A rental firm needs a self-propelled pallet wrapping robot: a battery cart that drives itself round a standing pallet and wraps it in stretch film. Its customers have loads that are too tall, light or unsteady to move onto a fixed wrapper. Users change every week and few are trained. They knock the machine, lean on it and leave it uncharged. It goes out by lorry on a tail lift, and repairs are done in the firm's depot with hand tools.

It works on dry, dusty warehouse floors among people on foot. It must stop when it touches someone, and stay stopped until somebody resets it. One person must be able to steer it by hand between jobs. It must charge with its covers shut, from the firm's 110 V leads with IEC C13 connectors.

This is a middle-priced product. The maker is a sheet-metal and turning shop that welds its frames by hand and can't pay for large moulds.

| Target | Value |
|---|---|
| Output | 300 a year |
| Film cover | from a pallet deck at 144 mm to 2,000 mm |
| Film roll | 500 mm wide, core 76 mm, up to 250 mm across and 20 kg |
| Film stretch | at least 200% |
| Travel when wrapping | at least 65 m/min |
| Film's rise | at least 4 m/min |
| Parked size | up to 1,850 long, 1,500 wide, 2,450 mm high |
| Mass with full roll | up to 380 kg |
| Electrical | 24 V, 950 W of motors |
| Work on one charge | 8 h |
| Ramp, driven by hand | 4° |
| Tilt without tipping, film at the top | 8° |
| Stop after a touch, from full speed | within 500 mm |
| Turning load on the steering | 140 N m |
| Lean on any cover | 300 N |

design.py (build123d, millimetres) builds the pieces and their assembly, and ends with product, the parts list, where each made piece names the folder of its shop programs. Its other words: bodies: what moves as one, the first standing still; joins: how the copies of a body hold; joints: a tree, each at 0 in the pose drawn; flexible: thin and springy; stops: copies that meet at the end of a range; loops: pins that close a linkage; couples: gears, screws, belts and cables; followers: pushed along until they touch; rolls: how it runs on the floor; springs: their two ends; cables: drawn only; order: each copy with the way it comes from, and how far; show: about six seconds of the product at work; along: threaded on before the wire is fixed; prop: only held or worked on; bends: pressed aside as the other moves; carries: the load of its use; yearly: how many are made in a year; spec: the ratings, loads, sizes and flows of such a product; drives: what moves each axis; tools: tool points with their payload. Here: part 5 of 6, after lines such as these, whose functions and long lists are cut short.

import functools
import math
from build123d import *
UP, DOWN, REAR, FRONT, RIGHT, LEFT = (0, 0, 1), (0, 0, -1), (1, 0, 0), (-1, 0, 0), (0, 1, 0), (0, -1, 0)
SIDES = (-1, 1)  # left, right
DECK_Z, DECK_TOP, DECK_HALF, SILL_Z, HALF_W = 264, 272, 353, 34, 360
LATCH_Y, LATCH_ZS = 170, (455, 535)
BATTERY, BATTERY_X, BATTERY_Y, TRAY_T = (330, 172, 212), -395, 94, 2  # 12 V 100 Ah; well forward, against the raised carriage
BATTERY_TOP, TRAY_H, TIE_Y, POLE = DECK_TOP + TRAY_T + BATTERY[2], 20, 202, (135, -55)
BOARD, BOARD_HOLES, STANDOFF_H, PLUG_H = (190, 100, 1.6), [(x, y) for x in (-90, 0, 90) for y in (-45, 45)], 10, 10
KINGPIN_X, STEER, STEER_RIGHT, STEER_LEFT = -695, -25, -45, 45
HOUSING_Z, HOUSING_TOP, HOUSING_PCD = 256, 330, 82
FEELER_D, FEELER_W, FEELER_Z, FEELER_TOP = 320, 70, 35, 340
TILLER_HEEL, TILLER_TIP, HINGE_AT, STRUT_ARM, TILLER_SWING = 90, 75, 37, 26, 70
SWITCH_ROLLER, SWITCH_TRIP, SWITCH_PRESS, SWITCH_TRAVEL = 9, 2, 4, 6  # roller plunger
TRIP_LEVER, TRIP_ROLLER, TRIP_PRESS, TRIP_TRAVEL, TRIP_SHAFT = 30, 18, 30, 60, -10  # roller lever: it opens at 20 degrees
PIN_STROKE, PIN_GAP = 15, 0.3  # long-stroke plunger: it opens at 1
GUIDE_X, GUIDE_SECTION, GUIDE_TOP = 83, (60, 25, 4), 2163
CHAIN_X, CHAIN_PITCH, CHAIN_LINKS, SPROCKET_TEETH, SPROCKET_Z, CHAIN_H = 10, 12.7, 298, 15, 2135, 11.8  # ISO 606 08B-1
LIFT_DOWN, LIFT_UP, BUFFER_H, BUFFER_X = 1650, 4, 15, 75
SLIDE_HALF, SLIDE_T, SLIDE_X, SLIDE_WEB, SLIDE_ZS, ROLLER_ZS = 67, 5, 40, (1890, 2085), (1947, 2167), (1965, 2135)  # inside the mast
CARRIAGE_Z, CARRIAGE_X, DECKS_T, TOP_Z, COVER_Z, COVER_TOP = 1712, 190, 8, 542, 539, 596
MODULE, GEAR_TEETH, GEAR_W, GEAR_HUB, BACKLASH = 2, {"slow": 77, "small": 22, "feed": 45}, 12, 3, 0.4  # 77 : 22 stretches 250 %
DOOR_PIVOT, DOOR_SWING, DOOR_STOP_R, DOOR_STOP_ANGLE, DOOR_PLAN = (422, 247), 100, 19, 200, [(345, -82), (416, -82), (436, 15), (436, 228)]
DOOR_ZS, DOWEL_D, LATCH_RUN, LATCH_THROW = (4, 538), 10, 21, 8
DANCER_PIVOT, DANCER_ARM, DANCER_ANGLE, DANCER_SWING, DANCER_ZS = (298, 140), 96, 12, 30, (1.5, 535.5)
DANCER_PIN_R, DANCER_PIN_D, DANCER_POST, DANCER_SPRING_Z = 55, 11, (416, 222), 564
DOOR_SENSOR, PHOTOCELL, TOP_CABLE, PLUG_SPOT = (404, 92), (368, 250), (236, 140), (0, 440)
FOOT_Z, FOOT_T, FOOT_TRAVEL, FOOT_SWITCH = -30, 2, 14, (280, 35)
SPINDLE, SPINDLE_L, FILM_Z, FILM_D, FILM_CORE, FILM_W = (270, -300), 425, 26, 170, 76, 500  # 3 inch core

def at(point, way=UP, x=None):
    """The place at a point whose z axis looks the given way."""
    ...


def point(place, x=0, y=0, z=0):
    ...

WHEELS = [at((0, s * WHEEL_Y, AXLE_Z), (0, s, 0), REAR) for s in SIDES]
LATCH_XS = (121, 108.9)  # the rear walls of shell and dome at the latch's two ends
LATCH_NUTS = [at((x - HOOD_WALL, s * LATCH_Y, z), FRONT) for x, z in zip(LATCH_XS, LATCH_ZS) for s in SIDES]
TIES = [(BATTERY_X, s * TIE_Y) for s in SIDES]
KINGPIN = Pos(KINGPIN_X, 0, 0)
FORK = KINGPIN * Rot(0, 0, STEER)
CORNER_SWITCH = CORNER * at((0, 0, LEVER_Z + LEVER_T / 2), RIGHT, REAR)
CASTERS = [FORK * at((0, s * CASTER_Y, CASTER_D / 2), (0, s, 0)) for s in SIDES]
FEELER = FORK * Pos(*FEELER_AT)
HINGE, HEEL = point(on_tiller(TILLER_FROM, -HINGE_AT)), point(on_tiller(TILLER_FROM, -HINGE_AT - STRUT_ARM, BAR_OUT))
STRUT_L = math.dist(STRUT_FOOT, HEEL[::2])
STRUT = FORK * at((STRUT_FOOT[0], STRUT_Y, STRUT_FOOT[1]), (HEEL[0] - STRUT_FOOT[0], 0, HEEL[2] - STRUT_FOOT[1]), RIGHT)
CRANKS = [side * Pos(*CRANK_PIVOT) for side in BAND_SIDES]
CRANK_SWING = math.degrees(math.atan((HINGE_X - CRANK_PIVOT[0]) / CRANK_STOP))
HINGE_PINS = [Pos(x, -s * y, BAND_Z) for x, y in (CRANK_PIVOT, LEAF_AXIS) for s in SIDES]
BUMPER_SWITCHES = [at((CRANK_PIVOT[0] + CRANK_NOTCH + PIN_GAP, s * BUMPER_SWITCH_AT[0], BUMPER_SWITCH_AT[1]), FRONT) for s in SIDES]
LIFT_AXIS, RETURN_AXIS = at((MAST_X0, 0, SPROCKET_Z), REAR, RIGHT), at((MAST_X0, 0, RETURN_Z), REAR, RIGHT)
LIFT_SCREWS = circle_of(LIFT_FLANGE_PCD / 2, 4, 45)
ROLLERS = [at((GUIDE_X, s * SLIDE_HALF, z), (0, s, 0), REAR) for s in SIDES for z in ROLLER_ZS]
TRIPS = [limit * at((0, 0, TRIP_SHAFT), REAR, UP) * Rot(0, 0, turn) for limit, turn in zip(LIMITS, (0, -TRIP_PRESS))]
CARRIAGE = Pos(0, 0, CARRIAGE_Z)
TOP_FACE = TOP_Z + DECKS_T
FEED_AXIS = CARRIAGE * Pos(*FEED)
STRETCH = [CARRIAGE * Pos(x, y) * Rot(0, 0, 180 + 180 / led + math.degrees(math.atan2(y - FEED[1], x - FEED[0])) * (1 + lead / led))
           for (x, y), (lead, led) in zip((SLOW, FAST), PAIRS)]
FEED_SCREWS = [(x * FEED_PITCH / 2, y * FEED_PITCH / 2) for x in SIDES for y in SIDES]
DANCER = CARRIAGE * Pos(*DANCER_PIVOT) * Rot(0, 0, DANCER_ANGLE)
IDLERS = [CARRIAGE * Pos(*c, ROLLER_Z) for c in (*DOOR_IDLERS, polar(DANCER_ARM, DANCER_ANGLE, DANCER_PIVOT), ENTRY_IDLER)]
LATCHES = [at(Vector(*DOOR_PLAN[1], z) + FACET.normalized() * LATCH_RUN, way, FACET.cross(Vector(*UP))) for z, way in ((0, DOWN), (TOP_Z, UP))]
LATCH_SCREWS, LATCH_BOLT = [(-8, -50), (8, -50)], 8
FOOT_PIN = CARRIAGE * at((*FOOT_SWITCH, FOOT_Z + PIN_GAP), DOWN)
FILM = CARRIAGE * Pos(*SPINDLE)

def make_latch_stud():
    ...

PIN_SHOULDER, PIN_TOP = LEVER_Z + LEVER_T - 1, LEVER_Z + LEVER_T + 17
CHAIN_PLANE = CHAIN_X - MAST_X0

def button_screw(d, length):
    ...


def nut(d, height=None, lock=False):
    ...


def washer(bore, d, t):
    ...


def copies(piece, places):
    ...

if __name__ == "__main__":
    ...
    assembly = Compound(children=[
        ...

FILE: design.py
        *copies(button_screw(5, 20), [at((LATCH_XS[0] + 7.7, s * LATCH_Y, LATCH_ZS[0]), REAR) for s in SIDES]),  # Button screw M5x20
        *copies(make_latch_stud(), [at((LATCH_XS[1], s * LATCH_Y, LATCH_ZS[1]), REAR) for s in SIDES]),  # Latch stud
        *copies(washer(5.3, 12, 1.5), LATCH_NUTS),  # Sealing washer
        *copies(nut(5, lock=True), [p * Pos(0, 0, 1.5) for p in LATCH_NUTS]),  # Lock nut M5
    ])


S235, S355, DC01, FREE, ALUMINIUM, ACETAL = "mild steel S235", "structural steel S355", "steel DC01", "free-cutting steel 11SMnPb30", "aluminium 6061-T6", "acetal (POM)"
GREY, RED, ZINC, BRIGHT, BLACK, RUBBER = "#565c64 paint", "#d8123a paint", "zinc steel", "aluminium", "black plastic", "black rubber"


def each(name, first, last):
    return [f"{name}-{k}" for k in range(first, last + 1)]


def put(names, way=None, travel=None, **more):
    return {"put": names, **({"from": way, "travel": travel} if way else {}), **more}


def thread(male, d, start, end, pitch=None):
    return {"male": male, "d": d, "pitch": pitch or {3: 0.5, 4: 0.7, 5: 0.8, 6: 1, 8: 1.25, 10: 1.5, 12: 1.75, 20: 2.5}[d], "from": start, "to": end}


def along_z(male, d, z0, z1, pitch=None, xy=(0, 0)):
    return thread(male, d, (*xy, z0), (*xy, z1), pitch)


def joint(name, kind, on, place, moves=None, **more):
    """A joint on the z axis of a place."""
    return {"name": name, "type": kind, "on": on, "moves": moves or name, "at": point(place), "axis": tuple(Plane(place).z_dir), **more}


product = {
    "name": "Self-propelled pallet wrapping robot",
    "yearly": 300,
    "pieces": {
        "Deck": {"folder": "deck", "material": S235, "finish": GREY, "threads": [along_z(False, 8, DECK_Z, DECK_TOP, xy=p) for p in TIES]},
        "Right cheek": {"folder": "right_cheek", "material": S235, "finish": GREY},
        "Left cheek": {"folder": "left_cheek", "material": S235, "finish": GREY},
        "Bulkhead": {"folder": "bulkhead", "material": S235, "finish": GREY},
        "Box wall": {"folder": "box_wall", "material": S235, "finish": GREY},
        "Fork pocket": {"folder": "fork_pocket", "material": S235, "finish": GREY},
        "Pocket plate": {"folder": "pocket_plate", "material": S235, "finish": GREY},
        "Right bumper box": {"folder": "right_bumper_box", "material": S235, "finish": GREY},
        "Left bumper box": {"folder": "left_bumper_box", "material": S235, "finish": GREY},
        "Axle seat": {"folder": "axle_seat", "material": S235, "finish": GREY},
        "Shell tab": {"folder": "shell_tab", "material": S235, "finish": GREY},
        "Dome rail": {"folder": "dome_rail", "material": S235, "finish": GREY},
        "Battery tray": {"folder": "battery_tray", "material": S235, "finish": GREY},
        "Inlet bracket": {"folder": "inlet_bracket", "material": S235, "finish": GREY},
        "Side cover": {"folder": "side_cover", "material": S235, "finish": GREY},
        "Rear cover": {"folder": "rear_cover", "material": S235, "finish": GREY},
        "Battery bar": {"folder": "battery_bar", "material": S235, "finish": GREY},
        "Spring post": {"folder": "spring_post", "material": S235, "finish": GREY},
        "Steering stop": {"folder": "steering_stop", "material": S235, "finish": GREY},
        "Fork top": {"folder": "fork_top", "material": S235, "finish": GREY},
        "Fork cheek": {"folder": "fork_cheek", "material": S235, "finish": GREY},
        "Stop bar": {"folder": "stop_bar", "material": S235, "finish": GREY},
        "Tiller tube": {"folder": "tiller_tube", "material": S235, "finish": GREY},
        "Hinge bush": {"folder": "hinge_bush", "material": S235, "finish": GREY},
        "Strut boss": {"folder": "strut_boss", "material": S235, "finish": GREY},
        "Grip": {"folder": "grip", "material": S235, "finish": GREY},
        "Mast": {"folder": "mast", "material": S235, "finish": GREY},
        "Mast foot": {"folder": "mast_foot", "material": S235, "finish": GREY},
        "Guide": {"folder": "guide", "material": S235, "finish": GREY},
        "Strip lug": {"folder": "strip_lug", "material": S235, "finish": GREY},
        "Rear strip": {"folder": "rear_strip", "material": S235, "finish": GREY},
        "Mast cap": {"folder": "mast_cap", "material": S235, "finish": GREY},
        "Slide web": {"folder": "slide_web", "material": S235, "finish": GREY},

        "Slide cheek": {"folder": "slide_cheek", "material": S235, "finish": GREY},
        "Chain bar": {"folder": "chain_bar", "material": S235, "finish": GREY},
        "Chain keeper": {"folder": "chain_keeper", "material": S235, "finish": GREY},
        "Link lug": {"folder": "link_lug", "material": S235, "finish": GREY},
        "Cable guard": {"folder": "cable_guard", "material": S235, "finish": GREY},
        "Front axle": {"folder": "front_axle", "material": S355, "finish": GREY},
        "Kingpin": {"folder": "kingpin", "material": S355, "finish": GREY, "threads": [along_z(True, 20, PIN_SHOULDER + 3, PIN_TOP, 1.5)]},
        "Saddle": {"folder": "saddle", "material": S235, "finish": ZINC},
        "Corner bracket": {"folder": "corner_bracket", "material": S235, "finish": ZINC},
        "Bumper bracket": {"folder": "bumper_bracket", "material": S235, "finish": ZINC},
        "Bumper strap": {"folder": "bumper_strap", "material": S235, "finish": ZINC},
        "Bumper crank": {"folder": "bumper_crank", "material": S235, "finish": ZINC},
        "Knuckle": {"folder": "knuckle", "material": S235, "finish": ZINC},
        "Hinge plate": {"folder": "hinge_plate", "material": S235, "finish": ZINC},
        "Brake disc": {"folder": "brake_disc", "material": S235, "finish": ZINC},
        "Foot plate": {"folder": "foot_plate", "material": S235, "finish": "black paint"},
        "Upper striker": {"folder": "upper_striker", "material": S235, "finish": ZINC},
        "Lower striker": {"folder": "lower_striker", "material": S235, "finish": ZINC},
        "Tension block": {"folder": "tension_block", "material": S235, "finish": ZINC},
        "Steering housing": {"folder": "steering_housing", "material": S235, "finish": ZINC},
        "Idler shaft": {"folder": "idler_shaft", "material": S235, "finish": ZINC},
        "Feeler spindle": {"folder": "feeler_spindle", "material": S235, "finish": ZINC},
        "Gear plate": {"folder": "gear_plate", "material": S235, "finish": ZINC},
        "Chain clamp": {"folder": "chain_clamp", "material": "alloy steel 42CrMo4", "finish": "blackened steel"},
        "Steering lever": {"folder": "steering_lever", "material": S355, "finish": ZINC},
        "Film spindle": {"folder": "film_spindle", "material": S355, "finish": ZINC},
        "Kingpin sleeve": {"folder": "kingpin_sleeve", "material": FREE, "finish": ZINC},
        "Kingpin collar": {"folder": "kingpin_collar", "material": FREE, "finish": ZINC},
        "Roller stud": {"folder": "roller_stud", "material": FREE, "finish": ZINC},
        "Return stud": {"folder": "return_stud", "material": FREE, "finish": ZINC},
        "Gear spacer": {"folder": "gear_spacer", "material": FREE, "finish": ZINC},
        "Top spacer": {"folder": "top_spacer", "material": FREE, "finish": ZINC},
        "Idler spacer": {"folder": "idler_spacer", "material": FREE, "finish": ZINC},
        "Entry spacer": {"folder": "entry_spacer", "material": FREE, "finish": ZINC},
        "Dancer spacer": {"folder": "dancer_spacer", "material": FREE, "finish": ZINC},
        "Wheel spacer": {"folder": "wheel_spacer", "material": FREE, "finish": ZINC},
        "Feeler spacer": {"folder": "feeler_spacer", "material": FREE, "finish": ZINC},
        "Spring pin": {"folder": "spring_pin", "material": FREE, "finish": ZINC, "threads": [along_z(True, 10, -24, -8)]},
        "Dancer pin": {"folder": "dancer_pin", "material": FREE, "finish": ZINC, "threads": [along_z(True, 8, -17, -3.5)]},
        "Dancer anchor": {"folder": "dancer_anchor", "material": FREE, "finish": ZINC, "threads": [along_z(True, 6, -DECKS_T - 1, -2)]},
        "Feeler arm": {"folder": "feeler_arm", "material": S235, "finish": RED},
        "Arm flange": {"folder": "arm_flange", "material": S235, "finish": RED},
        "Feeler clamp": {"folder": "feeler_clamp", "material": S235, "finish": RED},
        "Carriage base": {"folder": "carriage_base", "material": S235, "finish": RED},
        "Carriage wall": {"folder": "carriage_wall", "material": S235, "finish": RED},
        "Carriage top": {
            "folder": "carriage_top",
            "material": S235,
            "finish": RED,
            "threads": [along_z(False, 6, TOP_Z, TOP_FACE, xy=DANCER_POST), along_z(False, 8, TOP_Z, TOP_FACE, 1, DOOR_SENSOR)],
        },
        "Control plate": {"folder": "control_plate", "material": S235, "finish": RED},
        "Door skin": {"folder": "door_skin", "material": S235, "finish": RED},
        "Door top": {"folder": "door_top", "material": S235, "finish": RED},
        "Door bottom": {"folder": "door_bottom", "material": S235, "finish": RED},
        "Pivot post": {"folder": "pivot_post", "material": S235, "finish": RED},
        "Dancer arm": {"folder": "dancer_arm", "material": S235, "finish": RED},
        "Dancer foot": {"folder": "dancer_foot", "material": S235, "finish": RED},
        "Gear cover": {"folder": "gear_cover", "material": DC01, "finish": RED},
        "Panel wrap": {"folder": "panel_wrap", "material": DC01, "finish": "#8a8e94 paint"},
        "Panel back": {"folder": "panel_back", "material": DC01, "finish": "#8a8e94 paint"},
        "Panel face": {"folder": "panel_face", "material": "aluminium 5052-H32", "finish": BRIGHT},
        "Shell": {"folder": "shell", "material": "ABS", "finish": "#d8102c plastic"},
        "Dome": {"folder": "dome", "material": "ABS", "finish": "#f0efe9 plastic"},
        "Tiller head": {"folder": "tiller_head", "material": "ABS", "finish": "#4a4e55 plastic"},
        "Bumper strip": {"folder": "bumper_strip", "material": "spring steel", "finish": "black paint"},
        "Slide roller": {"folder": "slide_roller", "material": ACETAL, "finish": "white plastic"},
        "Lower cone": {"folder": "lower_cone", "material": ACETAL, "finish": BLACK},
        "Upper cone": {"folder": "upper_cone", "material": ACETAL, "finish": BLACK},
        "Bumper spring": {"folder": "bumper_spring", "material": "spring steel", "finish": "blackened steel"},
        "Steering spring": {"folder": "steering_spring", "material": "spring steel", "finish": "blackened steel"},
        "Dancer spring": {"folder": "dancer_spring", "material": "spring steel", "finish": "blackened steel"},
        "Brake spring": {"folder": "brake_spring", "material": "spring steel", "finish": ZINC},
        "Roller core": {"folder": "roller_core", "material": S235, "finish": "blackened steel"},
        "Lower journal": {"folder": "lower_journal", "material": S235, "finish": "blackened steel"},
        "Upper journal": {"folder": "upper_journal", "material": S235, "finish": "blackened steel"},
        "Roller sleeve": {"folder": "roller_sleeve", "material": "rubber NBR", "finish": RUBBER},
        "Bearing cup": {"folder": "bearing_cup", "material": ALUMINIUM, "finish": BRIGHT},
        "Idler tube": {"folder": "idler_tube", "material": ALUMINIUM, "finish": BRIGHT},
        "Slow gear": {"folder": "slow_gear", "material": "steel C45", "finish": "blackened steel"},
        "Small gear": {"folder": "small_gear", "material": "steel C45", "finish": "blackened steel"},
        "Feed gear": {"folder": "feed_gear", "material": "steel C45", "finish": "blackened steel"},
        "Relay board": {"folder": "relay_board", "material": "FR4", "finish": "green plastic"},
        "Transaxle": {
            "bought": "transaxle: DC motor 24 V 400 W, gear 31:1, differential and 4 N m spring brake with hand release",
            "finish": BRIGHT,
            "material": "aluminium A380",
            "grams": 9200,
        },
        "Half shaft": {
            "bought": "transaxle: DC motor 24 V 400 W, gear 31:1, differential and 4 N m spring brake with hand release",
            "finish": "steel",
            "material": "steel C45",
            "grams": 900,
            "threads": [along_z(False, 8, 45, 23)],
        },
        "Wheel centre": {
            "bought": "drive wheel 250 x 50, rubber tyre on aluminium centre, keyed bore 20",
            "finish": "#d9dadc paint",
            "material": "aluminium A380",
            "grams": 1500,
        },
        "Drive tyre": {
            "bought": "drive wheel 250 x 50, rubber tyre on aluminium centre, keyed bore 20",
            "finish": "#2c2c2e rubber",
            "material": "rubber",
            "grams": 1200,
        },
        "Front wheel centre": {
            "bought": "wheel 200 x 50, rubber tyre on aluminium centre, for two 6204 bearings",
            "finish": "#d9dadc paint",
            "material": "aluminium A380",
            "grams": 1000,
        },
        "Front tyre": {
            "bought": "wheel 200 x 50, rubber tyre on aluminium centre, for two 6204 bearings",
            "finish": "#2c2c2e rubber",
            "material": "rubber",
            "grams": 720,
        },
        "Feeler centre": {"bought": "wheel 320 x 70, rubber tyre on nylon centre, for two 6202 bearings", "finish": BLACK, "material": "PA6", "grams": 950},
        "Feeler tyre": {"bought": "wheel 320 x 70, rubber tyre on nylon centre, for two 6202 bearings", "finish": RUBBER, "material": "rubber", "grams": 2000},
        "Bumper rubber": {"bought": "four-rib rubber buffer profile 100 x 11, cut to length", "finish": "#222224 rubber", "material": "rubber EPDM", "grams": 1780},
        "Limit switch": {"bought": "roller plunger limit switch, 1 NC + 1 NO, 24 V 6 A", "finish": BLACK, "material": "PA6-GF30", "grams": 70},
        "Switch plunger": {"bought": "roller plunger limit switch, 1 NC + 1 NO, 24 V 6 A", "finish": "steel", "material": "stainless steel 304", "grams": 10},
        "Lever switch": {"bought": "limit switch with nylon roller on a lever, 1 NC + 1 NO, 24 V 6 A", "finish": BLACK, "material": "PA6-GF30", "grams": 75},
        "Switch lever": {"bought": "limit switch with nylon roller on a lever, 1 NC + 1 NO, 24 V 6 A", "finish": "#b8b8b4 plastic", "material": "PA6", "grams": 12},
        "Guard switch": {
            "bought": "plunger switch M12 x 1, stroke 15, 2 NC with positive opening, 24 V 3 A",
            "finish": "chrome",
            "material": "brass C360",
            "grams": 55,
            "threads": [along_z(True, 12, -PIN_STROKE, -PIN_STROKE - 24, 1)],
        },
        "Guard pin": {"bought": "plunger switch M12 x 1, stroke 15, 2 NC with positive opening, 24 V 3 A", "finish": BLACK, "material": ACETAL, "grams": 2},
        "Switch nut": {"bought": "ring nut M12 x 1", "finish": ZINC, "material": "brass C360", "grams": 3, "threads": [along_z(False, 12, 0, 4, 1)]},
        "Strut case": {"bought": "gas spring 8/19, stroke 40, 750 N, with eyes, dynamically damped to 0.05 m/s in any position", "finish": "black paint", "material": "mild steel S235", "grams": 110},
        "Strut rod": {"bought": "gas spring 8/19, stroke 40, 750 N, with eyes, dynamically damped to 0.05 m/s in any position", "finish": "chrome", "material": "steel C45", "grams": 50},
        "Steering buffer": {
            "bought": "parabolic rubber buffer 50 x 45 with M8 stud",
            "finish": RUBBER,
            "material": "rubber NR",
            "grams": 110,
            "threads": [along_z(True, 8, 0, -10)],
        },
        "Tube plug": {"bought": "ribbed tube plug 40 x 30", "finish": BLACK, "material": "LDPE", "grams": 8},
        "Lift gearmotor": {
            "bought": "worm gear motor 24 V 350 W, 100:1, self-locking, 30 N m",
            "finish": "#c9cbcd paint",
            "material": "aluminium A380",
            "grams": 5600,
            "threads": [along_z(False, 6, 0, -8, xy=p) for p in LIFT_SCREWS],
        },
        "Lift shaft": {
            "bought": "worm gear motor 24 V 350 W, 100:1, self-locking, 30 N m",
            "finish": "steel",
            "material": "steel C45",
            "grams": 380,
            "threads": [along_z(False, 6, CHAIN_PLANE + 3, CHAIN_PLANE - 11)],
        },
        "Drive sprocket": {"bought": "sprocket 08B-1, 15 teeth, keyed bore 18", "finish": "blackened steel", "material": "steel C45", "grams": 330},
        "Return sprocket": {"bought": "idler sprocket 08B-1, 15 teeth, for a 6202 bearing", "finish": "blackened steel", "material": "steel C45", "grams": 130},
        "Chain": {
            "bought": "roller chain ISO 606 08B-1, 298 links, with a connecting link",
            "finish": "blackened steel",
            "material": "steel C45",
            "grams": 2650,
        },
        "Buffer": {"bought": "rubber buffer 15 x 15 with M4 stud", "finish": RUBBER, "material": "rubber NR", "grams": 6, "threads": [along_z(True, 4, 0, -5)]},
        "End link": {"bought": "end link of an energy chain 20 x 20, radius 38, 970 long", "finish": BLACK, "material": "PA6-GF30", "grams": 8},
        "Mast duct": {"bought": "self-adhesive cable duct 40 x 40, cut to length", "finish": "#9a9a96 plastic", "material": "PVC", "grams": 440},
        "Strip duct": {"bought": "self-adhesive cable duct 20 x 20, cut to length", "finish": "#9a9a96 plastic", "material": "PVC", "grams": 130},
        "Bulkhead grommet": {"bought": "grommet for a 17 hole in 4 plate", "finish": RUBBER, "material": "rubber EPDM", "grams": 2},
        "Deck grommet": {"bought": "grommet for a 32 hole in 8 plate", "finish": RUBBER, "material": "rubber EPDM", "grams": 5},
        "Mast grommet": {"bought": "grommet for a 32 hole in 3 plate", "finish": RUBBER, "material": "rubber EPDM", "grams": 4},
        "Small grommet": {"bought": "grommet for a 17 hole in 3 plate", "finish": RUBBER, "material": "rubber EPDM", "grams": 2},
        "Top grommet": {"bought": "grommet for a 17 hole in 8 plate", "finish": RUBBER, "material": "rubber EPDM", "grams": 2},
        "Cheek grommet": {"bought": "grommet for a 17 hole in 5 plate", "finish": RUBBER, "material": "rubber EPDM", "grams": 2},
        "Tiller grommet": {"bought": "grommet for a 14 hole in 2 plate", "finish": RUBBER, "material": "rubber EPDM", "grams": 1},
        "Hinge bolt": {
            "bought": "hexagon bolt with shank, ISO 4014 M10 x 80",
            "finish": ZINC,
            "material": "bolt steel 23MnB4",
            "grams": 58,
            "threads": [along_z(True, 10, -54, -80)],
        },
        "Feed gearmotor": {
            "bought": "spur gear motor 24 V 200 W, 7.5:1, 400 rpm, 4 N m",
            "finish": "black paint",
            "material": "aluminium A380",
            "grams": 4700,
            "threads": [along_z(False, 6, 0, -14, xy=p) for p in FEED_SCREWS],
        },
        "Feed shaft": {"bought": "spur gear motor 24 V 200 W, 7.5:1, 400 rpm, 4 N m", "finish": "steel", "material": "steel C45", "grams": 220},
        "Pivot bush": {"bought": "flanged plain bearing 10 x 12 x 8", "finish": "#d8c070 plastic", "material": "PA6", "grams": 1},
        "Latch case": {"bought": "spring slam latch, bevelled bolt 10", "finish": BLACK, "material": "zinc", "grams": 60},
        "Latch bolt": {"bought": "spring slam latch, bevelled bolt 10", "finish": BLACK, "material": "zinc", "grams": 20},
        "Film roll": {"bought": "stretch film roll 500 wide, core 76", "finish": "#f6f6f4 plastic", "material": "LDPE", "grams": 8300, "prop": True},
        "Brake lining": {"bought": "friction lining ring 90 x 60 x 3", "finish": "#4a4038 rubber", "material": "cork", "grams": 12},
        "Set collar": {
            "bought": "set collar DIN 705 A 20",
            "finish": ZINC,
            "material": FREE,
            "grams": 52,
            "threads": [thread(False, 6, (0, -16, 7), (0, -10, 7))],
        },
        "Angle sensor": {"bought": "contactless Hall angle sensor 24 V, 0 to 10 V", "finish": BLACK, "material": "PA6-GF30", "grams": 25},
        "Magnet": {"bought": "MAGNET 6x3"},
        "Photocell": {"bought": "diffuse photocell 24 V PNP, range 1 m", "finish": "#e0b020 plastic", "material": "ABS", "grams": 40},
        "Door sensor": {
            "bought": "inductive sensor M8 x 1, 24 V PNP, range 3",
            "finish": "chrome",
            "material": "brass C360",
            "grams": 12,
            "threads": [along_z(True, 8, 0, 32, 1)],
        },
        "Tiller sensor": {
            "bought": "inductive sensor M8 x 1, 24 V PNP, range 3",
            "finish": "chrome",
            "material": "brass C360",
            "grams": 12,
            "threads": [along_z(True, 8, 0, 32, 1)],
        },
        "Plug block": {"bought": "plug block 24 V 20 A with keyed 4-pole and 15-pole sockets", "finish": "#e07820 plastic", "material": "PA6 V0", "grams": 70},
        "Battery": {
            "bought": "gel battery 12 V 100 Ah, M8 terminals",
            "finish": "#3a3c40 plastic",
            "material": "ABS",
            "grams": 31000,
            "threads": [along_z(False, 8, BATTERY[2] + 8, BATTERY[2] - 6, xy=(s * POLE[0], POLE[1])) for s in SIDES],
        },
        "Cable lug": {"bought": "cable lug 16 mm2, M8", "finish": "copper", "material": "copper", "grams": 14},
        "Post fuse": {"bought": "battery post fuse 100 A 58 V, M8", "finish": "#2858b0 plastic", "material": "PA6-GF30 V0", "grams": 12},
        "Post bolt": {
            "bought": "insulated bolt M8 x 25 for a battery post fuse",
            "finish": ZINC,
            "material": "bolt steel 23MnB4",
            "grams": 14,
            "threads": [along_z(True, 8, -12, -25)],
        },
        "Terminal boot": {"bought": "rubber boot for an M8 battery terminal", "finish": RUBBER, "material": "rubber EPDM", "grams": 9},
        "Charger": {
            "bought": "battery charger 110 V AC to 24 V 10 A, with fixed mains cord, earth, fuse and an interlock contact that opens on mains",
            "finish": BRIGHT,
            "material": "aluminium 6063-T6",
            "grams": 2400,
        },
        "Mains inlet": {"bought": "appliance inlet IEC 60320 C14, 250 V 10 A, screw-on, with tabs", "finish": BLACK, "material": "PA6-GF30 V0", "grams": 12},
        "Inlet boot": {"bought": "insulating rubber boot for a screw-on C14", "finish": RUBBER, "material": "rubber EPDM", "grams": 7},
        "Mains gland": {"bought": "GLAND M16"},
        "Earth lock washer": {"bought": "toothed lock washer DIN 6797 A 8.4", "finish": ZINC, "material": "spring steel", "grams": 0.6},
        "Travel drive": {"bought": "DC drive 24 V, reversing, 30 A rated, 60 A peak, with enable and limit inputs", "finish": BRIGHT, "material": "aluminium 6063-T6", "grams": 450},
        "Motor drive": {"bought": "DC drive 24 V, reversing, 20 A rated, 40 A peak, with enable and limit inputs", "finish": BRIGHT, "material": "aluminium 6063-T6", "grams": 420},
        "PLC": {"bought": "PLC 24 V 6 W, 16 inputs, 10 outputs, 4 analogue in and 3 out", "finish": "#c8c8c0 plastic", "material": "PC-ABS V0", "grams": 420},
        "Contactor": {"bought": "DC contactor 24 V 100 A, coil 8 W, with mirror contact", "finish": BLACK, "material": "PA6-GF30 V0", "grams": 420},
        "Safety relay": {"bought": "safety relay 24 V 2 W, two channels, monitored manual reset, 2 NO 6 A", "finish": "#e8c820 plastic", "material": "PC-ABS V0", "grams": 190},
        "Fuse holder": {"bought": "fuse holder with strip fuse 80 A 32 V", "finish": BLACK, "material": "PA6-GF30 V0", "grams": 130},
        "Terminal block": {
            "bought": "terminal block, 12 ways, 100 A, with fuse terminals of 40, 25, 15, 15 and 5 A",
            "finish": "#9a9a96 plastic",
            "material": "PA6 V0",
            "grams": 320,
        },
        "Standoff": {
            "bought": "brass standoff M3 x 10, male and female",
            "finish": "brass",
            "material": "brass C360",
            "grams": 2,
            "threads": [along_z(True, 3, 0, -5), along_z(False, 3, STANDOFF_H, STANDOFF_H - 7)],
        },
        "Button body": {
            "bought": "push button 22 mm, 24 V 3 A",
            "finish": "chrome",
            "material": "brass C360",
            "grams": 28,
            "threads": [along_z(True, 22, 0, -26, 1)],
        },
        "Green cap": {"bought": "push button 22 mm, 24 V 3 A", "finish": "#17a05a plastic", "material": "PC", "grams": 2},
        "Yellow cap": {"bought": "push button 22 mm, 24 V 3 A", "finish": "#f0c020 plastic", "material": "PC", "grams": 2},
        "Blue cap": {"bought": "push button 22 mm, 24 V 3 A", "finish": "#2888e0 plastic", "material": "PC", "grams": 2},
        "Power button": {
            "bought": "latching push button 22 mm with lamp, 24 V 6 A",
            "finish": "chrome",
            "material": "brass C360",
            "grams": 30,
            "threads": [along_z(True, 22, 0, -26, 1)],
        },
        "Power cap": {"bought": "latching push button 22 mm with lamp, 24 V 6 A", "finish": "#17a05a plastic", "material": "PC", "grams": 2},
        "Stop body": {
            "bought": "emergency stop button 22 mm, twist release, 2 NC, 24 V 6 A",
            "finish": BLACK,
            "material": "PA6 V0",
            "grams": 30,
            "threads": [along_z(True, 22, 0, -26, 1)],
        },
        "Stop mushroom": {"bought": "emergency stop button 22 mm, twist release, 2 NC, 24 V 6 A", "finish": "#e02828 plastic", "material": "PC", "grams": 12},
        "Stop plate": {"bought": "legend plate for a 22 mm emergency stop", "finish": "#f0d020 plastic", "material": "ABS", "grams": 2},
        "Small button nut": {"bought": "ring nut M16 x 1", "finish": ZINC, "material": "brass C360", "grams": 3, "threads": [along_z(False, 16, 0, 4, 1)]},
        "Button nut": {"bought": "ring nut M22 x 1", "finish": ZINC, "material": "brass C360", "grams": 6, "threads": [along_z(False, 22, 0, 4, 1)]},
        "Tiller button": {
            "bought": "push button 16 mm, 1 NO, 24 V 2 A",
            "finish": "chrome",
            "material": "brass C360",
            "grams": 16,
            "threads": [along_z(True, 16, 0, -20, 1)],
        },
        "Small green cap": {"bought": "push button 16 mm, 1 NO, 24 V 2 A", "finish": "#17a05a plastic", "material": "PC", "grams": 1},
        "Tiller stop": {
            "bought": "emergency stop button 16 mm, twist release, 2 NC, 24 V 3 A",
            "finish": BLACK,
            "material": "PA6 V0",
            "grams": 16,
            "threads": [along_z(True, 16, 0, -20, 1)],
        },
        "Small red cap": {"bought": "emergency stop button 16 mm, twist release, 2 NC, 24 V 3 A", "finish": "#e02828 plastic", "material": "PC", "grams": 5},
        "Potentiometer": {
            "bought": "potentiometer 24 mm, 5 kOhm 0.5 W",
            "finish": ZINC,
            "material": "brass C360",
            "grams": 22,
            "threads": [along_z(True, 10, 0, 9, 0.75)],
        },
        "Knob": {"bought": "skirted knob, push-on, for a 6 knurled shaft", "finish": BLACK, "material": "ABS", "grams": 6},
        "Gauge": {"bought": "battery gauge 24 V", "finish": BLACK, "material": "ABS", "grams": 40},
        "Display": {"bought": "text display 24 V 3 W, clip-in", "finish": "#303236 plastic", "material": "ABS", "grams": 180},
        "Display glass": {"bought": "text display 24 V 3 W, clip-in", "finish": "#b9c0b4 plastic", "material": "PC", "grams": 6},
        "Beacon base": {"bought": "LED beacon 70 mm, 24 V 2 W", "finish": "#c8c8c8 plastic", "material": "ABS", "grams": 40},
        "Beacon lens": {"bought": "LED beacon 70 mm, 24 V 2 W", "finish": "#e01830 plastic", "material": "PC", "grams": 60},
        "Dome pull": {"bought": "flush pull 84 x 38", "finish": "#f0efe9 plastic", "material": "ABS", "grams": 18},
        "Hood latch": {"bought": "rubber draw latch", "finish": RUBBER, "material": "rubber EPDM", "grams": 28},
        "Latch stud": {"bought": "keeper stud for a rubber draw latch", "finish": BLACK, "material": "zinc", "grams": 5, "threads": [along_z(True, 5, 0, -13)]},
        "Sealing washer": {"bought": "rubber washer 5.3 x 12 x 1.5", "finish": "#d8d8d8 rubber", "material": "rubber EPDM", "grams": 0.2},
        "Tie rod": {"bought": "ROD M8x260"},
        "Wing nut": {"bought": "DIN315 M8"},
        "Dowel": {"bought": "ISO2338 10x22"},
        "Sprocket washer": {"bought": "mudguard washer 6.4 x 25 x 1.5", "finish": ZINC, "material": S235, "grams": 5},
        "Button screw M6x10": {"bought": "ISO7380 M6x10", "finish": ZINC},
        "Clinch nut M6": {"bought": "CLINCH M6"},
        "Button screw M5x8": {"bought": "ISO7380 M5x8", "finish": ZINC},
        "Cap screw M10x70": {"bought": "ISO4762 M10x70"},
        "Key 6x36": {"bought": "parallel key DIN 6885 A 6 x 6 x 36", "finish": "steel", "material": "steel C45", "grams": 10},
        "End washer M8": {"bought": "shaft end washer 8.4 x 28 x 4", "finish": ZINC, "material": S235, "grams": 17},
        "Button screw M8x20": {"bought": "ISO7380 M8x20", "finish": ZINC},
        "Cap screw M8x20": {"bought": "ISO4762 M8x20"},
        "Inner ring 6205": {"bought": "BEARING 6205"},
        "Outer ring 6205": {"bought": "BEARING 6205"},
        "Washer M20": {"bought": "ISO7089 M20"},
        "Thin nut M20": {"bought": "ISO4035 M20x1.5"},
        "Lock nut M10": {"bought": "ISO7040 M10"},
        "Button screw M6x12": {"bought": "ISO7380 M6x12", "finish": ZINC},
        "Cap screw M4x30": {"bought": "ISO4762 M4x30"},
        "Inner ring 6204": {"bought": "BEARING 6204"},
        "Outer ring 6204": {"bought": "BEARING 6204"},
        "Cap screw M8x16": {"bought": "ISO4762 M8x16"},
        "Bolt M8x16": {"bought": "ISO4017 M8x16", "finish": ZINC},
        "Nut M8": {"bought": "ISO4032 M8"},
        "Inner ring 6202": {"bought": "BEARING 6202"},
        "Outer ring 6202": {"bought": "BEARING 6202"},
        "End washer M6": {"bought": "shaft end washer 6.4 x 18 x 1.6", "finish": ZINC, "material": S235, "grams": 3},
        "Tapping screw 4.2x16": {"bought": "TAPPING 4.2x16"},
        **{
            f"Shoulder screw 8x{length}": {
                "bought": f"shoulder screw ISO 7379 8 x {length}",
                "finish": ZINC,
                "material": "alloy steel 42CrMo4",
                "grams": grams,
                "threads": [along_z(True, 6, 0, -11)],
            }
            for length, grams in ((12, 14), (16, 16), (30, 20), (40, 24), (90, 44))
        },
        "Button screw M6x16": {"bought": "ISO7380 M6x16", "finish": ZINC},
        "Lock nut M6": {"bought": "ISO7040 M6"},
        "Lock nut M8": {"bought": "ISO7040 M8"},
        "Cap screw M10x35": {"bought": "ISO4762 M10x35"},
        "Clinch nut M4": {"bought": "CLINCH M4"},
        "Button screw M4x8": {"bought": "ISO7380 M4x8", "finish": ZINC},
        "Washer M3": {"bought": "ISO7089 M3"},
        "Button screw M3x10": {"bought": "ISO7380 M3x10", "finish": ZINC},
        "Button screw M5x16": {"bought": "ISO7380 M5x16", "finish": ZINC},
        "Lock nut M5": {"bought": "ISO7040 M5"},
        "Key 6x22": {"bought": "parallel key DIN 6885 A 6 x 6 x 22", "finish": "steel", "material": "steel C45", "grams": 6},
        "Clip 12": {"bought": "DIN6799 12"},
        "Circlip 12": {"bought": "circlip DIN 471 12 x 1", "finish": "blackened steel", "material": "spring steel", "grams": 0.6, "flexible": True},
        "Circlip 15": {"bought": "circlip DIN 471 15 x 1", "finish": "blackened steel", "material": "spring steel", "grams": 0.7, "flexible": True},
        "Washer M10": {"bought": "ISO7089 M10"},
        "Set screw M6x8": {"bought": "ISO4026 M6x8"},
        "Nut M12": {"bought": "ISO4032 M12"},
        "Cap screw M8x80": {"bought": "ISO4762 M8x80"},
        "Cap screw M6x20": {"bought": "ISO4762 M6x20"},
        "Inner ring 6201": {"bought": "BEARING 6201"},
        "Outer ring 6201": {"bought": "BEARING 6201"},
        "Button screw M4x12": {"bought": "ISO7380 M4x12", "finish": ZINC},
        "Lock nut M4": {"bought": "ISO10511 M4"},
        "Button screw M6x20": {"bought": "ISO7380 M6x20", "finish": ZINC},
        "Button screw M5x12": {"bought": "ISO7380 M5x12", "finish": ZINC},
        "Key 5x12": {"bought": "parallel key DIN 6885 A 5 x 5 x 12", "finish": "steel", "material": "steel C45", "grams": 2},
        "Key 5x25": {"bought": "parallel key DIN 6885 A 5 x 5 x 25", "finish": "steel", "material": "steel C45", "grams": 5},
        "Shoulder screw 10x10": {
            "bought": "shoulder screw ISO 7379 10 x 10",
            "finish": ZINC,
            "material": "alloy steel 42CrMo4",
            "grams": 20,
            "threads": [along_z(True, 8, 0, -13)],
        },
        "Inner ring 608": {"bought": "BEARING 608"},
        "Outer ring 608": {"bought": "BEARING 608"},
        "Countersunk screw M5x16": {"bought": "ISO10642 M5x16"},
        "Countersunk screw M5x20": {"bought": "ISO10642 M5x20"},
        "Countersunk screw M5x30": {"bought": "ISO10642 M5x30"},
        "Thin nut M8": {"bought": "ISO4035 M8x1"},
        "Thin nut M10": {"bought": "ISO4035 M10x0.75"},
        "Bolt M10x25": {"bought": "ISO4017 M10x25", "finish": ZINC},
        "Lock nut M3": {"bought": "ISO10511 M3"},
        "Button screw M4x20": {"bought": "ISO7380 M4x20", "finish": ZINC},
        "Bolt M8x12": {"bought": "ISO4017 M8x12", "finish": ZINC},
        "Cap screw M5x10": {"bought": "ISO4762 M5x10"},
        "Button screw M3x6": {"bought": "ISO7380 M3x6", "finish": ZINC},
        "Button screw M5x10": {"bought": "ISO7380 M5x10", "finish": ZINC},
        "Button screw M5x20": {"bought": "ISO7380 M5x20", "finish": ZINC},
    },
    "bodies": {
        "frame": ["Deck-1"],
        "left wheel": ["Half shaft-1", "Key 6x36-1", "Wheel centre-1", "Drive tyre-1", "End washer M8-1", "Button screw M8x20-1"],
        "right wheel": ["Half shaft-2", "Key 6x36-2", "Wheel centre-2", "Drive tyre-2", "End washer M8-2", "Button screw M8x20-2"],
        "fork": [
            "Inner ring 6205-1", "Inner ring 6205-2", "Kingpin-1", "Fork top-1", "Fork cheek-1", "Fork cheek-2", "Stop bar-1", "Stop bar-2",
            "Front axle-1", "Kingpin sleeve-1", "Kingpin collar-1", "Steering lever-1", "Washer M20-1", "Thin nut M20-1", "Spring pin-1",
            "Lock nut M10-1", *each("Inner ring 6204", 1, 4), "End washer M8-3", "End washer M8-4", "Button screw M8x20-3", "Button screw M8x20-4",
            "Feeler arm-1", "Arm flange-1", "Feeler clamp-1", *each("Cap screw M8x16", 1, 3), "Tube plug-1", "Feeler spindle-1", "Bolt M8x16-1",
            "Nut M8-1", "Inner ring 6202-1", "Inner ring 6202-2", "End washer M6-1", "Button screw M6x12-3", "Hinge bolt-1", "Lock nut M10-2",
            "Shoulder screw 8x16-1", "Wheel spacer-1", "Wheel spacer-2", "Feeler spacer-1", "Tiller sensor-1", "Thin nut M8-1",
        ],
        "corner switch": ["Switch plunger-1"],
        "left front wheel": ["Front wheel centre-1", "Front tyre-1", "Outer ring 6204-1", "Outer ring 6204-2"],
        "right front wheel": ["Front wheel centre-2", "Front tyre-2", "Outer ring 6204-3", "Outer ring 6204-4"],
        "feeler": ["Feeler centre-1", "Feeler tyre-1", "Outer ring 6202-1", "Outer ring 6202-2"],
        "tiller": [
            "Tiller tube-1", "Hinge bush-1", "Strut boss-1", "Grip-1", "Grip-2", "Tiller grommet-1", "Tiller head-1", "Tiller head-2",
            *each("Tapping screw 4.2x16", 1, 4), *each("Tiller button", 1, 4), *each("Small green cap", 1, 4), "Tiller stop-1", "Small red cap-1",
            *each("Small button nut", 1, 5), "Shoulder screw 8x12-1",
        ],
        "strut": ["Strut case-1"],
        "strut rod": ["Strut rod-1"],
        "bumper": [
            "Bumper strip-1", "Bumper rubber-1", "Bumper bracket-1", "Bumper bracket-2", "Bumper strap-1", "Bumper strap-2", "Knuckle-3", "Knuckle-4",
            *each("Button screw M6x16", 1, 12), *each("Lock nut M6", 1, 12), "Shoulder screw 8x90-3", "Shoulder screw 8x90-4", "Lock nut M6-15", "Lock nut M6-16",
        ],
        "right crank": ["Bumper crank-1", "Shoulder screw 8x90-1", "Lock nut M6-13"],
        "left crank": ["Bumper crank-2", "Shoulder screw 8x90-2", "Lock nut M6-14"],
        "left bumper switch": ["Guard pin-1"],
        "right bumper switch": ["Guard pin-2"],
        "lift sprocket": ["Lift shaft-1", "Key 6x22-1", "Drive sprocket-1", "Sprocket washer-1", "Button screw M6x12-4"],
        "return sprocket": ["Return sprocket-1", "Outer ring 6202-3"],
        "carriage": [
            "Slide cheek-1", "Slide cheek-2", "Slide web-1", "Chain bar-1", "Chain keeper-1", "Chain clamp-1", "Cap screw M6x20-1",
            "Cap screw M6x20-2", *each("Roller stud", 1, 4), *each("Lock nut M10", 9, 12), *each("Inner ring 6201", 1, 4), *each("Circlip 12", 1, 4),
            *each("Washer M10", 1, 4), "Link lug-2", "End link-2", "Button screw M4x8-11", "Button screw M4x8-12", "Cable guard-1", "Cable guard-2",
            "Cheek grommet-1", "Lever switch-1", "Lever switch-2", *each("Cap screw M4x30", 3, 6), "Carriage base-1", "Carriage wall-1",
            "Carriage top-1", *each("Cap screw M8x20", 5, 8), *each("Lock nut M8", 1, 4), "Deck grommet-4", "Top grommet-1", "Control plate-1",
            "Dowel-1", *each("Pivot bush", 1, 4), "Plug block-1", "Button screw M4x12-1", "Button screw M4x12-2", "Lock nut M4-1", "Lock nut M4-2",
            "Feed gearmotor-1", *each("Button screw M6x20", 1, 4), *each("Bearing cup", 1, 4), *each("Button screw M5x12", 1, 12),
            *each("Outer ring 6202", 4, 7), "Dancer anchor-1", "Dancer spring-1", "Idler shaft-6", "Inner ring 608-11", "Inner ring 608-12",
            "Idler spacer-11", "Idler spacer-12", "Entry spacer-1", "Entry spacer-2", "Countersunk screw M5x30-1", "Countersunk screw M5x30-2",
            "Angle sensor-1", "Photocell-1", *each("Button screw M4x8", 17, 20), "Door sensor-1", "Thin nut M8-2", "Gear cover-1",
            *each("Button screw M4x8", 21, 24), "Button body-1", "Yellow cap-1", "Button nut-1", "Potentiometer-1", "Thin nut M10-1", "Knob-1",
            "Film spindle-1", "Bolt M10x25-1", "Brake disc-1", "Brake lining-1", "Washer M20-2", "Brake spring-1", "Set collar-1", "Set screw M6x8-1", "Shoulder screw 8x16-2",
            "Guard switch-3", "Switch nut-3",
        ],
        "foot plate": ["Foot plate-1", *each("Shoulder screw 8x30", 1, 4), *each("Lock nut M6", 17, 20)],
        "foot switch": ["Guard pin-3"],
        "guide roller 1": ["Slide roller-1", "Outer ring 6201-1"],
        "guide roller 2": ["Slide roller-2", "Outer ring 6201-2"],
        "guide roller 3": ["Slide roller-3", "Outer ring 6201-3"],
        "guide roller 4": ["Slide roller-4", "Outer ring 6201-4"],
        "lower limit": ["Switch lever-1"],
        "upper limit": ["Switch lever-2"],
        "feed": ["Feed shaft-1", "Key 5x25-1", "Small gear-1", "Feed gear-2", "Clip 12-3"],
        "slow roller": [
            "Roller core-1", "Roller sleeve-1", "Lower journal-1", "Upper journal-1", "Inner ring 6202-4", "Inner ring 6202-6", "Gear spacer-1",
            "Key 5x12-1", "Slow gear-1", "Top spacer-1", "Clip 12-1",
        ],
        "fast roller": [
            "Roller core-2", "Roller sleeve-2", "Lower journal-2", "Upper journal-2", "Inner ring 6202-5", "Inner ring 6202-7", "Gear spacer-2",
            "Key 5x12-2", "Feed gear-1", "Top spacer-2", "Clip 12-2",
        ],
        "door": [
            "Pivot post-1", "Shoulder screw 10x10-1", "Shoulder screw 10x10-3", "Door bottom-1", "Door top-1", "Door skin-1", "Latch case-1",
            "Latch case-2", *each("Button screw M4x8", 13, 16), *each("Clinch nut M4", 3, 6), *each("Idler shaft", 1, 4),
            *each("Inner ring 608", 1, 8), *each("Idler spacer", 1, 8), *each("Countersunk screw M5x16", 1, 8),
        ],
        "dancer": [
            "Pivot post-2", "Shoulder screw 10x10-2", "Shoulder screw 10x10-4", "Dancer foot-1", "Dancer arm-1", "Dancer pin-1", "Lock nut M8-5",
            "Magnet-1", "Idler shaft-5", "Inner ring 608-9", "Inner ring 608-10", "Idler spacer-9", "Idler spacer-10", "Dancer spacer-1",
            "Dancer spacer-2", "Countersunk screw M5x20-1", "Countersunk screw M5x20-2",
        ],
        "lower latch": ["Latch bolt-1"],
        "upper latch": ["Latch bolt-2"],
        "idler 1": ["Idler tube-1", "Outer ring 608-1", "Outer ring 608-2"],
        "idler 2": ["Idler tube-2", "Outer ring 608-3", "Outer ring 608-4"],
        "idler 3": ["Idler tube-3", "Outer ring 608-5", "Outer ring 608-6"],
        "idler 4": ["Idler tube-4", "Outer ring 608-7", "Outer ring 608-8"],
        "idler 5": ["Idler tube-5", "Outer ring 608-9", "Outer ring 608-10"],
        "idler 6": ["Idler tube-6", "Outer ring 608-11", "Outer ring 608-12"],
        "film": ["Lower cone-1", "Film roll-1"],
        "upper cone": ["Upper cone-1"],
    },
    "joins": [
        ["Deck-1", "Left cheek-1", "weld"], ["Deck-1", "Right cheek-1", "weld"], ["Deck-1", "Bulkhead-1", "weld"], ["Deck-1", "Box wall-1", "weld"],
        ["Deck-1", "Box wall-2", "weld"], ["Deck-1", "Fork pocket-1", "weld"],
        ["Fork pocket-1", "Pocket plate-1", "weld"], ["Fork pocket-1", "Pocket plate-2", "weld"],
        ["Deck-1", "Shell tab-1", "weld"], ["Deck-1", "Shell tab-2", "weld"], ["Deck-1", "Shell tab-3", "weld"], ["Deck-1", "Shell tab-4", "weld"],
        ["Deck-1", "Shell tab-5", "weld"], ["Deck-1", "Shell tab-6", "weld"], ["Deck-1", "Shell tab-7", "weld"], ["Deck-1", "Shell tab-8", "weld"],
        ["Deck-1", "Dome rail-1", "weld"], ["Deck-1", "Dome rail-2", "weld"], ["Deck-1", "Battery tray-1", "weld"], ["Deck-1", "Inlet bracket-1", "weld"],
        ["Deck-1", "Spring post-1", "weld"], ["Deck-1", "Steering stop-1", "weld"], ["Deck-1", "Steering stop-2", "weld"],
        ["Left cheek-1", "Bulkhead-1", "weld"], ["Right cheek-1", "Bulkhead-1", "weld"], ["Left cheek-1", "Box wall-1", "weld"],
        ["Right cheek-1", "Box wall-2", "weld"], ["Left cheek-1", "Axle seat-1", "weld"], ["Right cheek-1", "Axle seat-2", "weld"],
        ["Left bumper box-1", "Bulkhead-1", "weld"], ["Right bumper box-1", "Bulkhead-1", "weld"], ["Left bumper box-1", "Fork pocket-1", "weld"],
        ["Right bumper box-1", "Fork pocket-1", "weld"], ["Clinch nut M6-1", "Bulkhead-1", "press"], ["Clinch nut M6-2", "Bulkhead-1", "press"],
        ["Clinch nut M6-3", "Box wall-1", "press"], ["Clinch nut M6-4", "Box wall-1", "press"], ["Clinch nut M6-5", "Bulkhead-1", "press"],
        ["Clinch nut M6-6", "Bulkhead-1", "press"], ["Clinch nut M6-7", "Box wall-2", "press"], ["Clinch nut M6-8", "Box wall-2", "press"],
        ["Outer ring 6205-1", "Steering housing-1", "press"], ["Outer ring 6205-2", "Steering housing-1", "press"],
        ["Fork top-1", "Kingpin-1", "weld"], ["Fork top-1", "Fork cheek-1", "weld"], ["Fork top-1", "Fork cheek-2", "weld"],
        ["Fork cheek-1", "Front axle-1", "weld"], ["Fork cheek-2", "Front axle-1", "weld"], ["Fork cheek-1", "Stop bar-1", "weld"],
        ["Fork cheek-2", "Stop bar-1", "weld"], ["Fork cheek-1", "Stop bar-2", "weld"], ["Fork cheek-2", "Stop bar-2", "weld"],
        ["Outer ring 6204-1", "Front wheel centre-1", "press"], ["Outer ring 6204-2", "Front wheel centre-1", "press"],
        ["Outer ring 6204-3", "Front wheel centre-2", "press"], ["Outer ring 6204-4", "Front wheel centre-2", "press"],
        ["Inner ring 6204-1", "Front axle-1", "press"], ["Inner ring 6204-2", "Front axle-1", "press"],
        ["Inner ring 6204-3", "Front axle-1", "press"], ["Inner ring 6204-4", "Front axle-1", "press"], ["Feeler arm-1", "Arm flange-1", "weld"],
        ["Feeler arm-1", "Feeler clamp-1", "weld"], ["Tube plug-1", "Feeler arm-1", "press"], ["Outer ring 6202-1", "Feeler centre-1", "press"],
        ["Outer ring 6202-2", "Feeler centre-1", "press"], ["Inner ring 6202-1", "Feeler spindle-1", "press"],
        ["Inner ring 6202-2", "Feeler spindle-1", "press"], ["Tiller tube-1", "Hinge bush-1", "weld"], ["Tiller tube-1", "Strut boss-1", "weld"],
        ["Tiller tube-1", "Grip-1", "weld"], ["Tiller tube-1", "Grip-2", "weld"], ["Bumper rubber-1", "Bumper strip-1", "glue"],
        ["Knuckle-1", "Hinge plate-1", "weld"], ["Knuckle-2", "Hinge plate-2", "weld"], ["Knuckle-3", "Bumper bracket-1", "weld"],
        ["Knuckle-4", "Bumper bracket-2", "weld"], *[[nut, "Right bumper box-1", "press"] for nut in each("Clinch nut M6", 9, 11)],
        *[[nut, "Left bumper box-1", "press"] for nut in each("Clinch nut M6", 12, 14)],
        ["Mast duct-1", "Mast-1", "glue"], ["Strip duct-1", "Rear strip-1", "glue"], ["Link lug-1", "Rear strip-1", "weld"],
        ["Link lug-2", "Slide cheek-2", "weld"], ["Cable guard-1", "Slide cheek-2", "solder"], ["Cable guard-2", "Slide cheek-2", "solder"],
        ["Mast-1", "Mast foot-1", "weld"], ["Mast-1", "Guide-1", "weld"], ["Mast-1", "Guide-2", "weld"], ["Mast foot-1", "Strip lug-1", "weld"],
        ["Clinch nut M6-15", "Mast-1", "press"], ["Clinch nut M6-16", "Mast-1", "press"], ["Clinch nut M6-17", "Mast-1", "press"],
        ["Clinch nut M6-18", "Mast-1", "press"], ["Clinch nut M4-1", "Mast-1", "press"], ["Clinch nut M4-2", "Mast-1", "press"],
        ["Outer ring 6202-3", "Return sprocket-1", "press"], ["Circlip 15-1", "Return stud-1", "snap"], ["Slide web-1", "Slide cheek-1", "weld"],
        ["Slide web-1", "Slide cheek-2", "weld"], ["Chain bar-1", "Slide cheek-1", "weld"], ["Chain bar-1", "Slide cheek-2", "weld"],
        ["Chain bar-1", "Chain keeper-1", "weld"], ["Outer ring 6201-1", "Slide roller-1", "press"],
        ["Outer ring 6201-2", "Slide roller-2", "press"], ["Outer ring 6201-3", "Slide roller-3", "press"],
        ["Outer ring 6201-4", "Slide roller-4", "press"], ["Circlip 12-1", "Roller stud-1", "snap"], ["Circlip 12-2", "Roller stud-2", "snap"],
        ["Circlip 12-3", "Roller stud-3", "snap"], ["Circlip 12-4", "Roller stud-4", "snap"], ["Carriage wall-1", "Carriage base-1", "weld"],
        ["Carriage wall-1", "Carriage top-1", "weld"], ["Control plate-1", "Carriage top-1", "weld"], ["Dowel-1", "Carriage base-1", "press"],
        ["Pivot bush-1", "Carriage base-1", "press"], ["Pivot bush-2", "Carriage base-1", "press"], ["Pivot bush-3", "Carriage top-1", "press"],
        ["Pivot bush-4", "Carriage top-1", "press"], ["Roller core-1", "Lower journal-1", "press"], ["Roller core-2", "Lower journal-2", "press"],
        ["Roller core-1", "Upper journal-1", "press"], ["Roller core-2", "Upper journal-2", "press"], ["Roller sleeve-1", "Roller core-1", "glue"],
        ["Roller sleeve-2", "Roller core-2", "glue"], ["Outer ring 6202-4", "Bearing cup-1", "press"],
        ["Outer ring 6202-5", "Bearing cup-2", "press"], ["Outer ring 6202-6", "Bearing cup-3", "press"],
        ["Outer ring 6202-7", "Bearing cup-4", "press"], ["Inner ring 6202-4", "Lower journal-1", "press"],
        ["Inner ring 6202-5", "Lower journal-2", "press"], ["Inner ring 6202-6", "Upper journal-1", "press"],
        ["Inner ring 6202-7", "Upper journal-2", "press"], ["Clip 12-1", "Upper journal-1", "snap"], ["Clip 12-2", "Upper journal-2", "snap"],
        ["Clip 12-3", "Feed shaft-1", "snap"], ["Door bottom-1", "Door skin-1", "weld"], ["Door top-1", "Door skin-1", "weld"],
        ["Door bottom-1", "Pivot post-1", "weld"], ["Door top-1", "Pivot post-1", "weld"], ["Clinch nut M4-3", "Door skin-1", "press"],
        ["Clinch nut M4-4", "Door skin-1", "press"], ["Clinch nut M4-5", "Door skin-1", "press"], ["Clinch nut M4-6", "Door skin-1", "press"],
        ["Dancer foot-1", "Pivot post-2", "weld"], ["Dancer arm-1", "Pivot post-2", "weld"], ["Magnet-1", "Shoulder screw 10x10-4", "glue"],
        ["Outer ring 608-1", "Idler tube-1", "press"], ["Outer ring 608-2", "Idler tube-1", "press"], ["Outer ring 608-3", "Idler tube-2", "press"],
        ["Outer ring 608-4", "Idler tube-2", "press"], ["Outer ring 608-5", "Idler tube-3", "press"], ["Outer ring 608-6", "Idler tube-3", "press"],
        ["Outer ring 608-7", "Idler tube-4", "press"], ["Outer ring 608-8", "Idler tube-4", "press"], ["Outer ring 608-9", "Idler tube-5", "press"],
        ["Outer ring 608-10", "Idler tube-5", "press"], ["Outer ring 608-11", "Idler tube-6", "press"],
        ["Outer ring 608-12", "Idler tube-6", "press"], ["Knob-1", "Potentiometer-1", "press"], ["Brake lining-1", "Brake disc-1", "glue"],
        ["Film roll-1", "Lower cone-1", "rests"], ["Panel wrap-1", "Panel back-1", "weld"],
        ["Clinch nut M4-7", "Panel wrap-1", "press"], ["Clinch nut M4-8", "Panel wrap-1", "press"], ["Clinch nut M4-9", "Panel wrap-1", "press"],
        ["Clinch nut M4-10", "Panel wrap-1", "press"], ["Knob-2", "Potentiometer-2", "press"], ["Knob-3", "Potentiometer-3", "press"],
        ["Display-1", "Panel face-1", "snap"], ["Beacon lens-1", "Beacon base-1", "snap"], ["Clinch nut M4-11", "Panel back-1", "press"],
        ["Clinch nut M4-12", "Panel back-1", "press"], ["Dome-1", "Dome rail-1", "rests"], ["Dome-1", "Dome rail-2", "rests"],
        ["Dome pull-1", "Dome-1", "glue"], ["Dome pull-2", "Dome-1", "glue"],
        *[[f"Terminal boot-{k + 1}", f"Battery-{k // 2 + 1}", "clamp"] for k in range(4)], ["Inlet boot-1", "Mains inlet-1", "press"],
        # Threadlocker, on what turns; the other screws in tapped holes get it too
        ["Button screw M8x20-1", "Half shaft-1", "glue"], ["Button screw M8x20-2", "Half shaft-2", "glue"],
        ["Button screw M8x20-3", "Front axle-1", "glue"], ["Button screw M8x20-4", "Front axle-1", "glue"],
        ["Button screw M6x12-3", "Feeler spindle-1", "glue"], ["Button screw M6x12-4", "Lift shaft-1", "glue"],
        ["Thin nut M20-1", "Kingpin-1", "glue"], ["Shoulder screw 10x10-1", "Pivot post-1", "glue"],
        ["Shoulder screw 10x10-2", "Pivot post-2", "glue"], ["Shoulder screw 10x10-3", "Pivot post-1", "glue"],
        ["Shoulder screw 10x10-4", "Pivot post-2", "glue"], ["Shoulder screw 8x16-2", "Film spindle-1", "glue"],
        ["Shoulder screw 8x12-1", "Strut boss-1", "glue"],
    ],

    "joints": [
        joint("left wheel", "hinge", "frame", at(point(WHEELS[0]), LEFT)), joint("right wheel", "hinge", "frame", at(point(WHEELS[1]), LEFT)),
        joint("steering", "hinge", "frame", KINGPIN * Pos(0, 0, HOUSING_Z), moves="fork", range=[STEER_RIGHT - STEER, STEER_LEFT - STEER], holds_by="load"),
        joint("left front wheel", "hinge", "fork", CASTERS[0]), joint("right front wheel", "hinge", "fork", CASTERS[1]),
        joint("feeler", "hinge", "fork", FEELER * Pos(0, 0, FEELER_Z)),
        # The gas spring holds the tiller stowed with 21 N m, and lifts it from its lower stop with 16 against its weight of 12
        # It lies level, where no oil cushions its end, so it is damped over its whole stroke: let go, the tiller takes a second to rise
        joint("tiller", "hinge", "fork", FORK * at(HINGE, LEFT), range=[0, TILLER_SWING], holds_by=["Strut case-1", "Strut rod-1"]),
        joint("strut", "hinge", "fork", STRUT * at((0, 0, 0), REAR), range=[-20, 20]), joint("strut rod", "slide", "strut", STRUT, range=[-38, 2]),
        joint("right crank", "hinge", "frame", CRANKS[0] * at((0, 0, 0), DOWN), range=[0, CRANK_SWING], after={"left crank": 0}),
        joint("left crank", "hinge", "frame", CRANKS[1] * at((0, 0, 0), DOWN), range=[0, CRANK_SWING], after={"right crank": 0}),
        joint("bumper", "hinge", "left crank", HINGE_PINS[3], range=[-1.2 * CRANK_SWING, 0.2 * CRANK_SWING]),
        joint("lift", "slide", "frame", Pos(GUIDE_X, 0, ROLLER_ZS[0]), moves="carriage", range=[-LIFT_DOWN, LIFT_UP]),
        joint("lift sprocket", "hinge", "frame", LIFT_AXIS), joint("return sprocket", "hinge", "frame", RETURN_AXIS),
        *[joint(f"guide roller {k + 1}", "hinge", "carriage", place) for k, place in enumerate(ROLLERS)],
        joint("feed", "hinge", "carriage", FEED_AXIS * Pos(0, 0, TOP_Z)), joint("fast roller", "hinge", "carriage", STRETCH[1]),
        joint("slow roller", "hinge", "carriage", STRETCH[0]),
        joint("door", "hinge", "carriage", CARRIAGE * Pos(*DOOR_PIVOT), range=[0, DOOR_SWING], after={"lower latch": -LATCH_THROW, "upper latch": -LATCH_THROW},
              holds_by=["Latch bolt-2", "Carriage top-1"]),
        joint("lower latch", "slide", "door", CARRIAGE * LATCHES[0] * Pos(LATCH_BOLT, 0, -20), range=[-LATCH_THROW, 0], holds_by=["Latch case-1", "Latch bolt-1"]),
        joint("upper latch", "slide", "door", CARRIAGE * LATCHES[1] * Pos(LATCH_BOLT, 0, -20), range=[-LATCH_THROW, 0], holds_by=["Latch case-2", "Latch bolt-2"]),
        joint("dancer", "hinge", "carriage", DANCER, range=[0, DANCER_SWING]),
        *[joint(f"idler {k + 1}", "hinge", on, place) for k, (on, place) in enumerate(zip(["door"] * 4 + ["dancer", "carriage"], IDLERS))],
        joint("film", "hinge", "carriage", FILM, holds_by=["Lower cone-1", "Brake lining-1"]),
        joint("upper cone", "hinge", "carriage", FILM * Pos(0, 0, SPINDLE_L)),
        joint("corner switch", "slide", "frame", CORNER_SWITCH, range=[-SWITCH_TRAVEL, 0]),
        joint("left bumper switch", "slide", "frame", BUMPER_SWITCHES[0], range=[-PIN_STROKE, 0]),
        joint("right bumper switch", "slide", "frame", BUMPER_SWITCHES[1], range=[-PIN_STROKE, 0]),
        joint("foot plate", "slide", "carriage", CARRIAGE * Pos(*FOOT_SWITCH, FOOT_Z), range=[0, FOOT_TRAVEL], holds_by="load"),
        joint("foot switch", "slide", "carriage", FOOT_PIN, range=[-PIN_STROKE, 0]),
        joint("lower limit", "hinge", "carriage", TRIPS[0], range=[0, TRIP_TRAVEL]),
        joint("upper limit", "hinge", "carriage", TRIPS[1], range=[TRIP_PRESS - TRIP_TRAVEL, TRIP_PRESS]),
    ],
    "stops": [
        {"joint": "steering", "at": STEER_RIGHT - STEER, "between": ["Steering lever-1", "Steering stop-1"]},
        {"joint": "steering", "at": STEER_LEFT - STEER, "between": ["Steering lever-1", "Steering stop-2"]},
        {"joint": "tiller", "at": 0, "between": ["Tiller tube-1", "Stop bar-1"]},
        {"joint": "tiller", "at": TILLER_SWING, "between": ["Tiller tube-1", "Stop bar-2"]},
        {"joint": "right crank", "at": 0, "between": ["Bumper crank-1", "Shoulder screw 8x40-1"]},
        {"joint": "right crank", "at": CRANK_SWING, "between": ["Bumper crank-1", "Hinge plate-1"]},
        {"joint": "left crank", "at": 0, "between": ["Bumper crank-2", "Shoulder screw 8x40-2"]},
        {"joint": "left crank", "at": CRANK_SWING, "between": ["Bumper crank-2", "Hinge plate-2"]},
        {"joint": "foot plate", "at": 0, "between": ["Shoulder screw 8x30-1", "Carriage base-1"]},
        {"joint": "foot plate", "at": FOOT_TRAVEL, "between": ["Foot plate-1", "Shoulder screw 10x10-2"]},
        {"joint": "lift", "at": -LIFT_DOWN, "between": ["Slide cheek-1", "Buffer-1"]},
        {"joint": "lift", "at": LIFT_UP, "between": ["Slide cheek-1", "Buffer-3"]},
        {"joint": "door", "at": 0, "between": ["Door bottom-1", "Dowel-1"]},
        {"joint": "door", "at": DOOR_SWING, "between": ["Door bottom-1", "Dowel-1"]},
        {"joint": "dancer", "at": 0, "between": ["Dancer pin-1", "Carriage top-1"]},
        {"joint": "dancer", "at": DANCER_SWING, "between": ["Dancer pin-1", "Carriage top-1"]},
        {"joint": "lower latch", "at": 0, "between": ["Latch bolt-1", "Latch case-1"]},
        {"joint": "lower latch", "at": -LATCH_THROW, "between": ["Latch bolt-1", "Latch case-1"]},
        {"joint": "upper latch", "at": 0, "between": ["Latch bolt-2", "Latch case-2"]},
        {"joint": "upper latch", "at": -LATCH_THROW, "between": ["Latch bolt-2", "Latch case-2"]},
    ],
    "loops": [
        {"between": ["strut rod", "tiller"], "at": point(STRUT, z=STRUT_L), "axis": tuple(Plane(STRUT).x_dir)},
        {"between": ["right crank", "bumper"], "type": "slot", "at": point(HINGE_PINS[2]), "axis": UP, "along": RIGHT},
    ],
    "bends": [["Steering buffer-1", "Feeler arm-1"]],
    "couples": [
        {
            "follows": "lift sprocket",
            "drive": "lift",
            "ratio": 360 / (SPROCKET_TEETH * CHAIN_PITCH),
            "between": ["Drive sprocket-1", "Chain clamp-1"],
            "belt": "Chain-1",
        },
        {"follows": "return sprocket", "drive": "lift sprocket", "between": ["Return sprocket-1", "Drive sprocket-1"], "belt": "Chain-1"},
        {"follows": "fast roller", "drive": "feed", "ratio": -1, "between": ["Feed gear-1", "Feed gear-2"]},
        {"follows": "slow roller", "drive": "feed", "ratio": -GEAR_TEETH["small"] / GEAR_TEETH["slow"], "between": ["Slow gear-1", "Small gear-1"]},
    ],
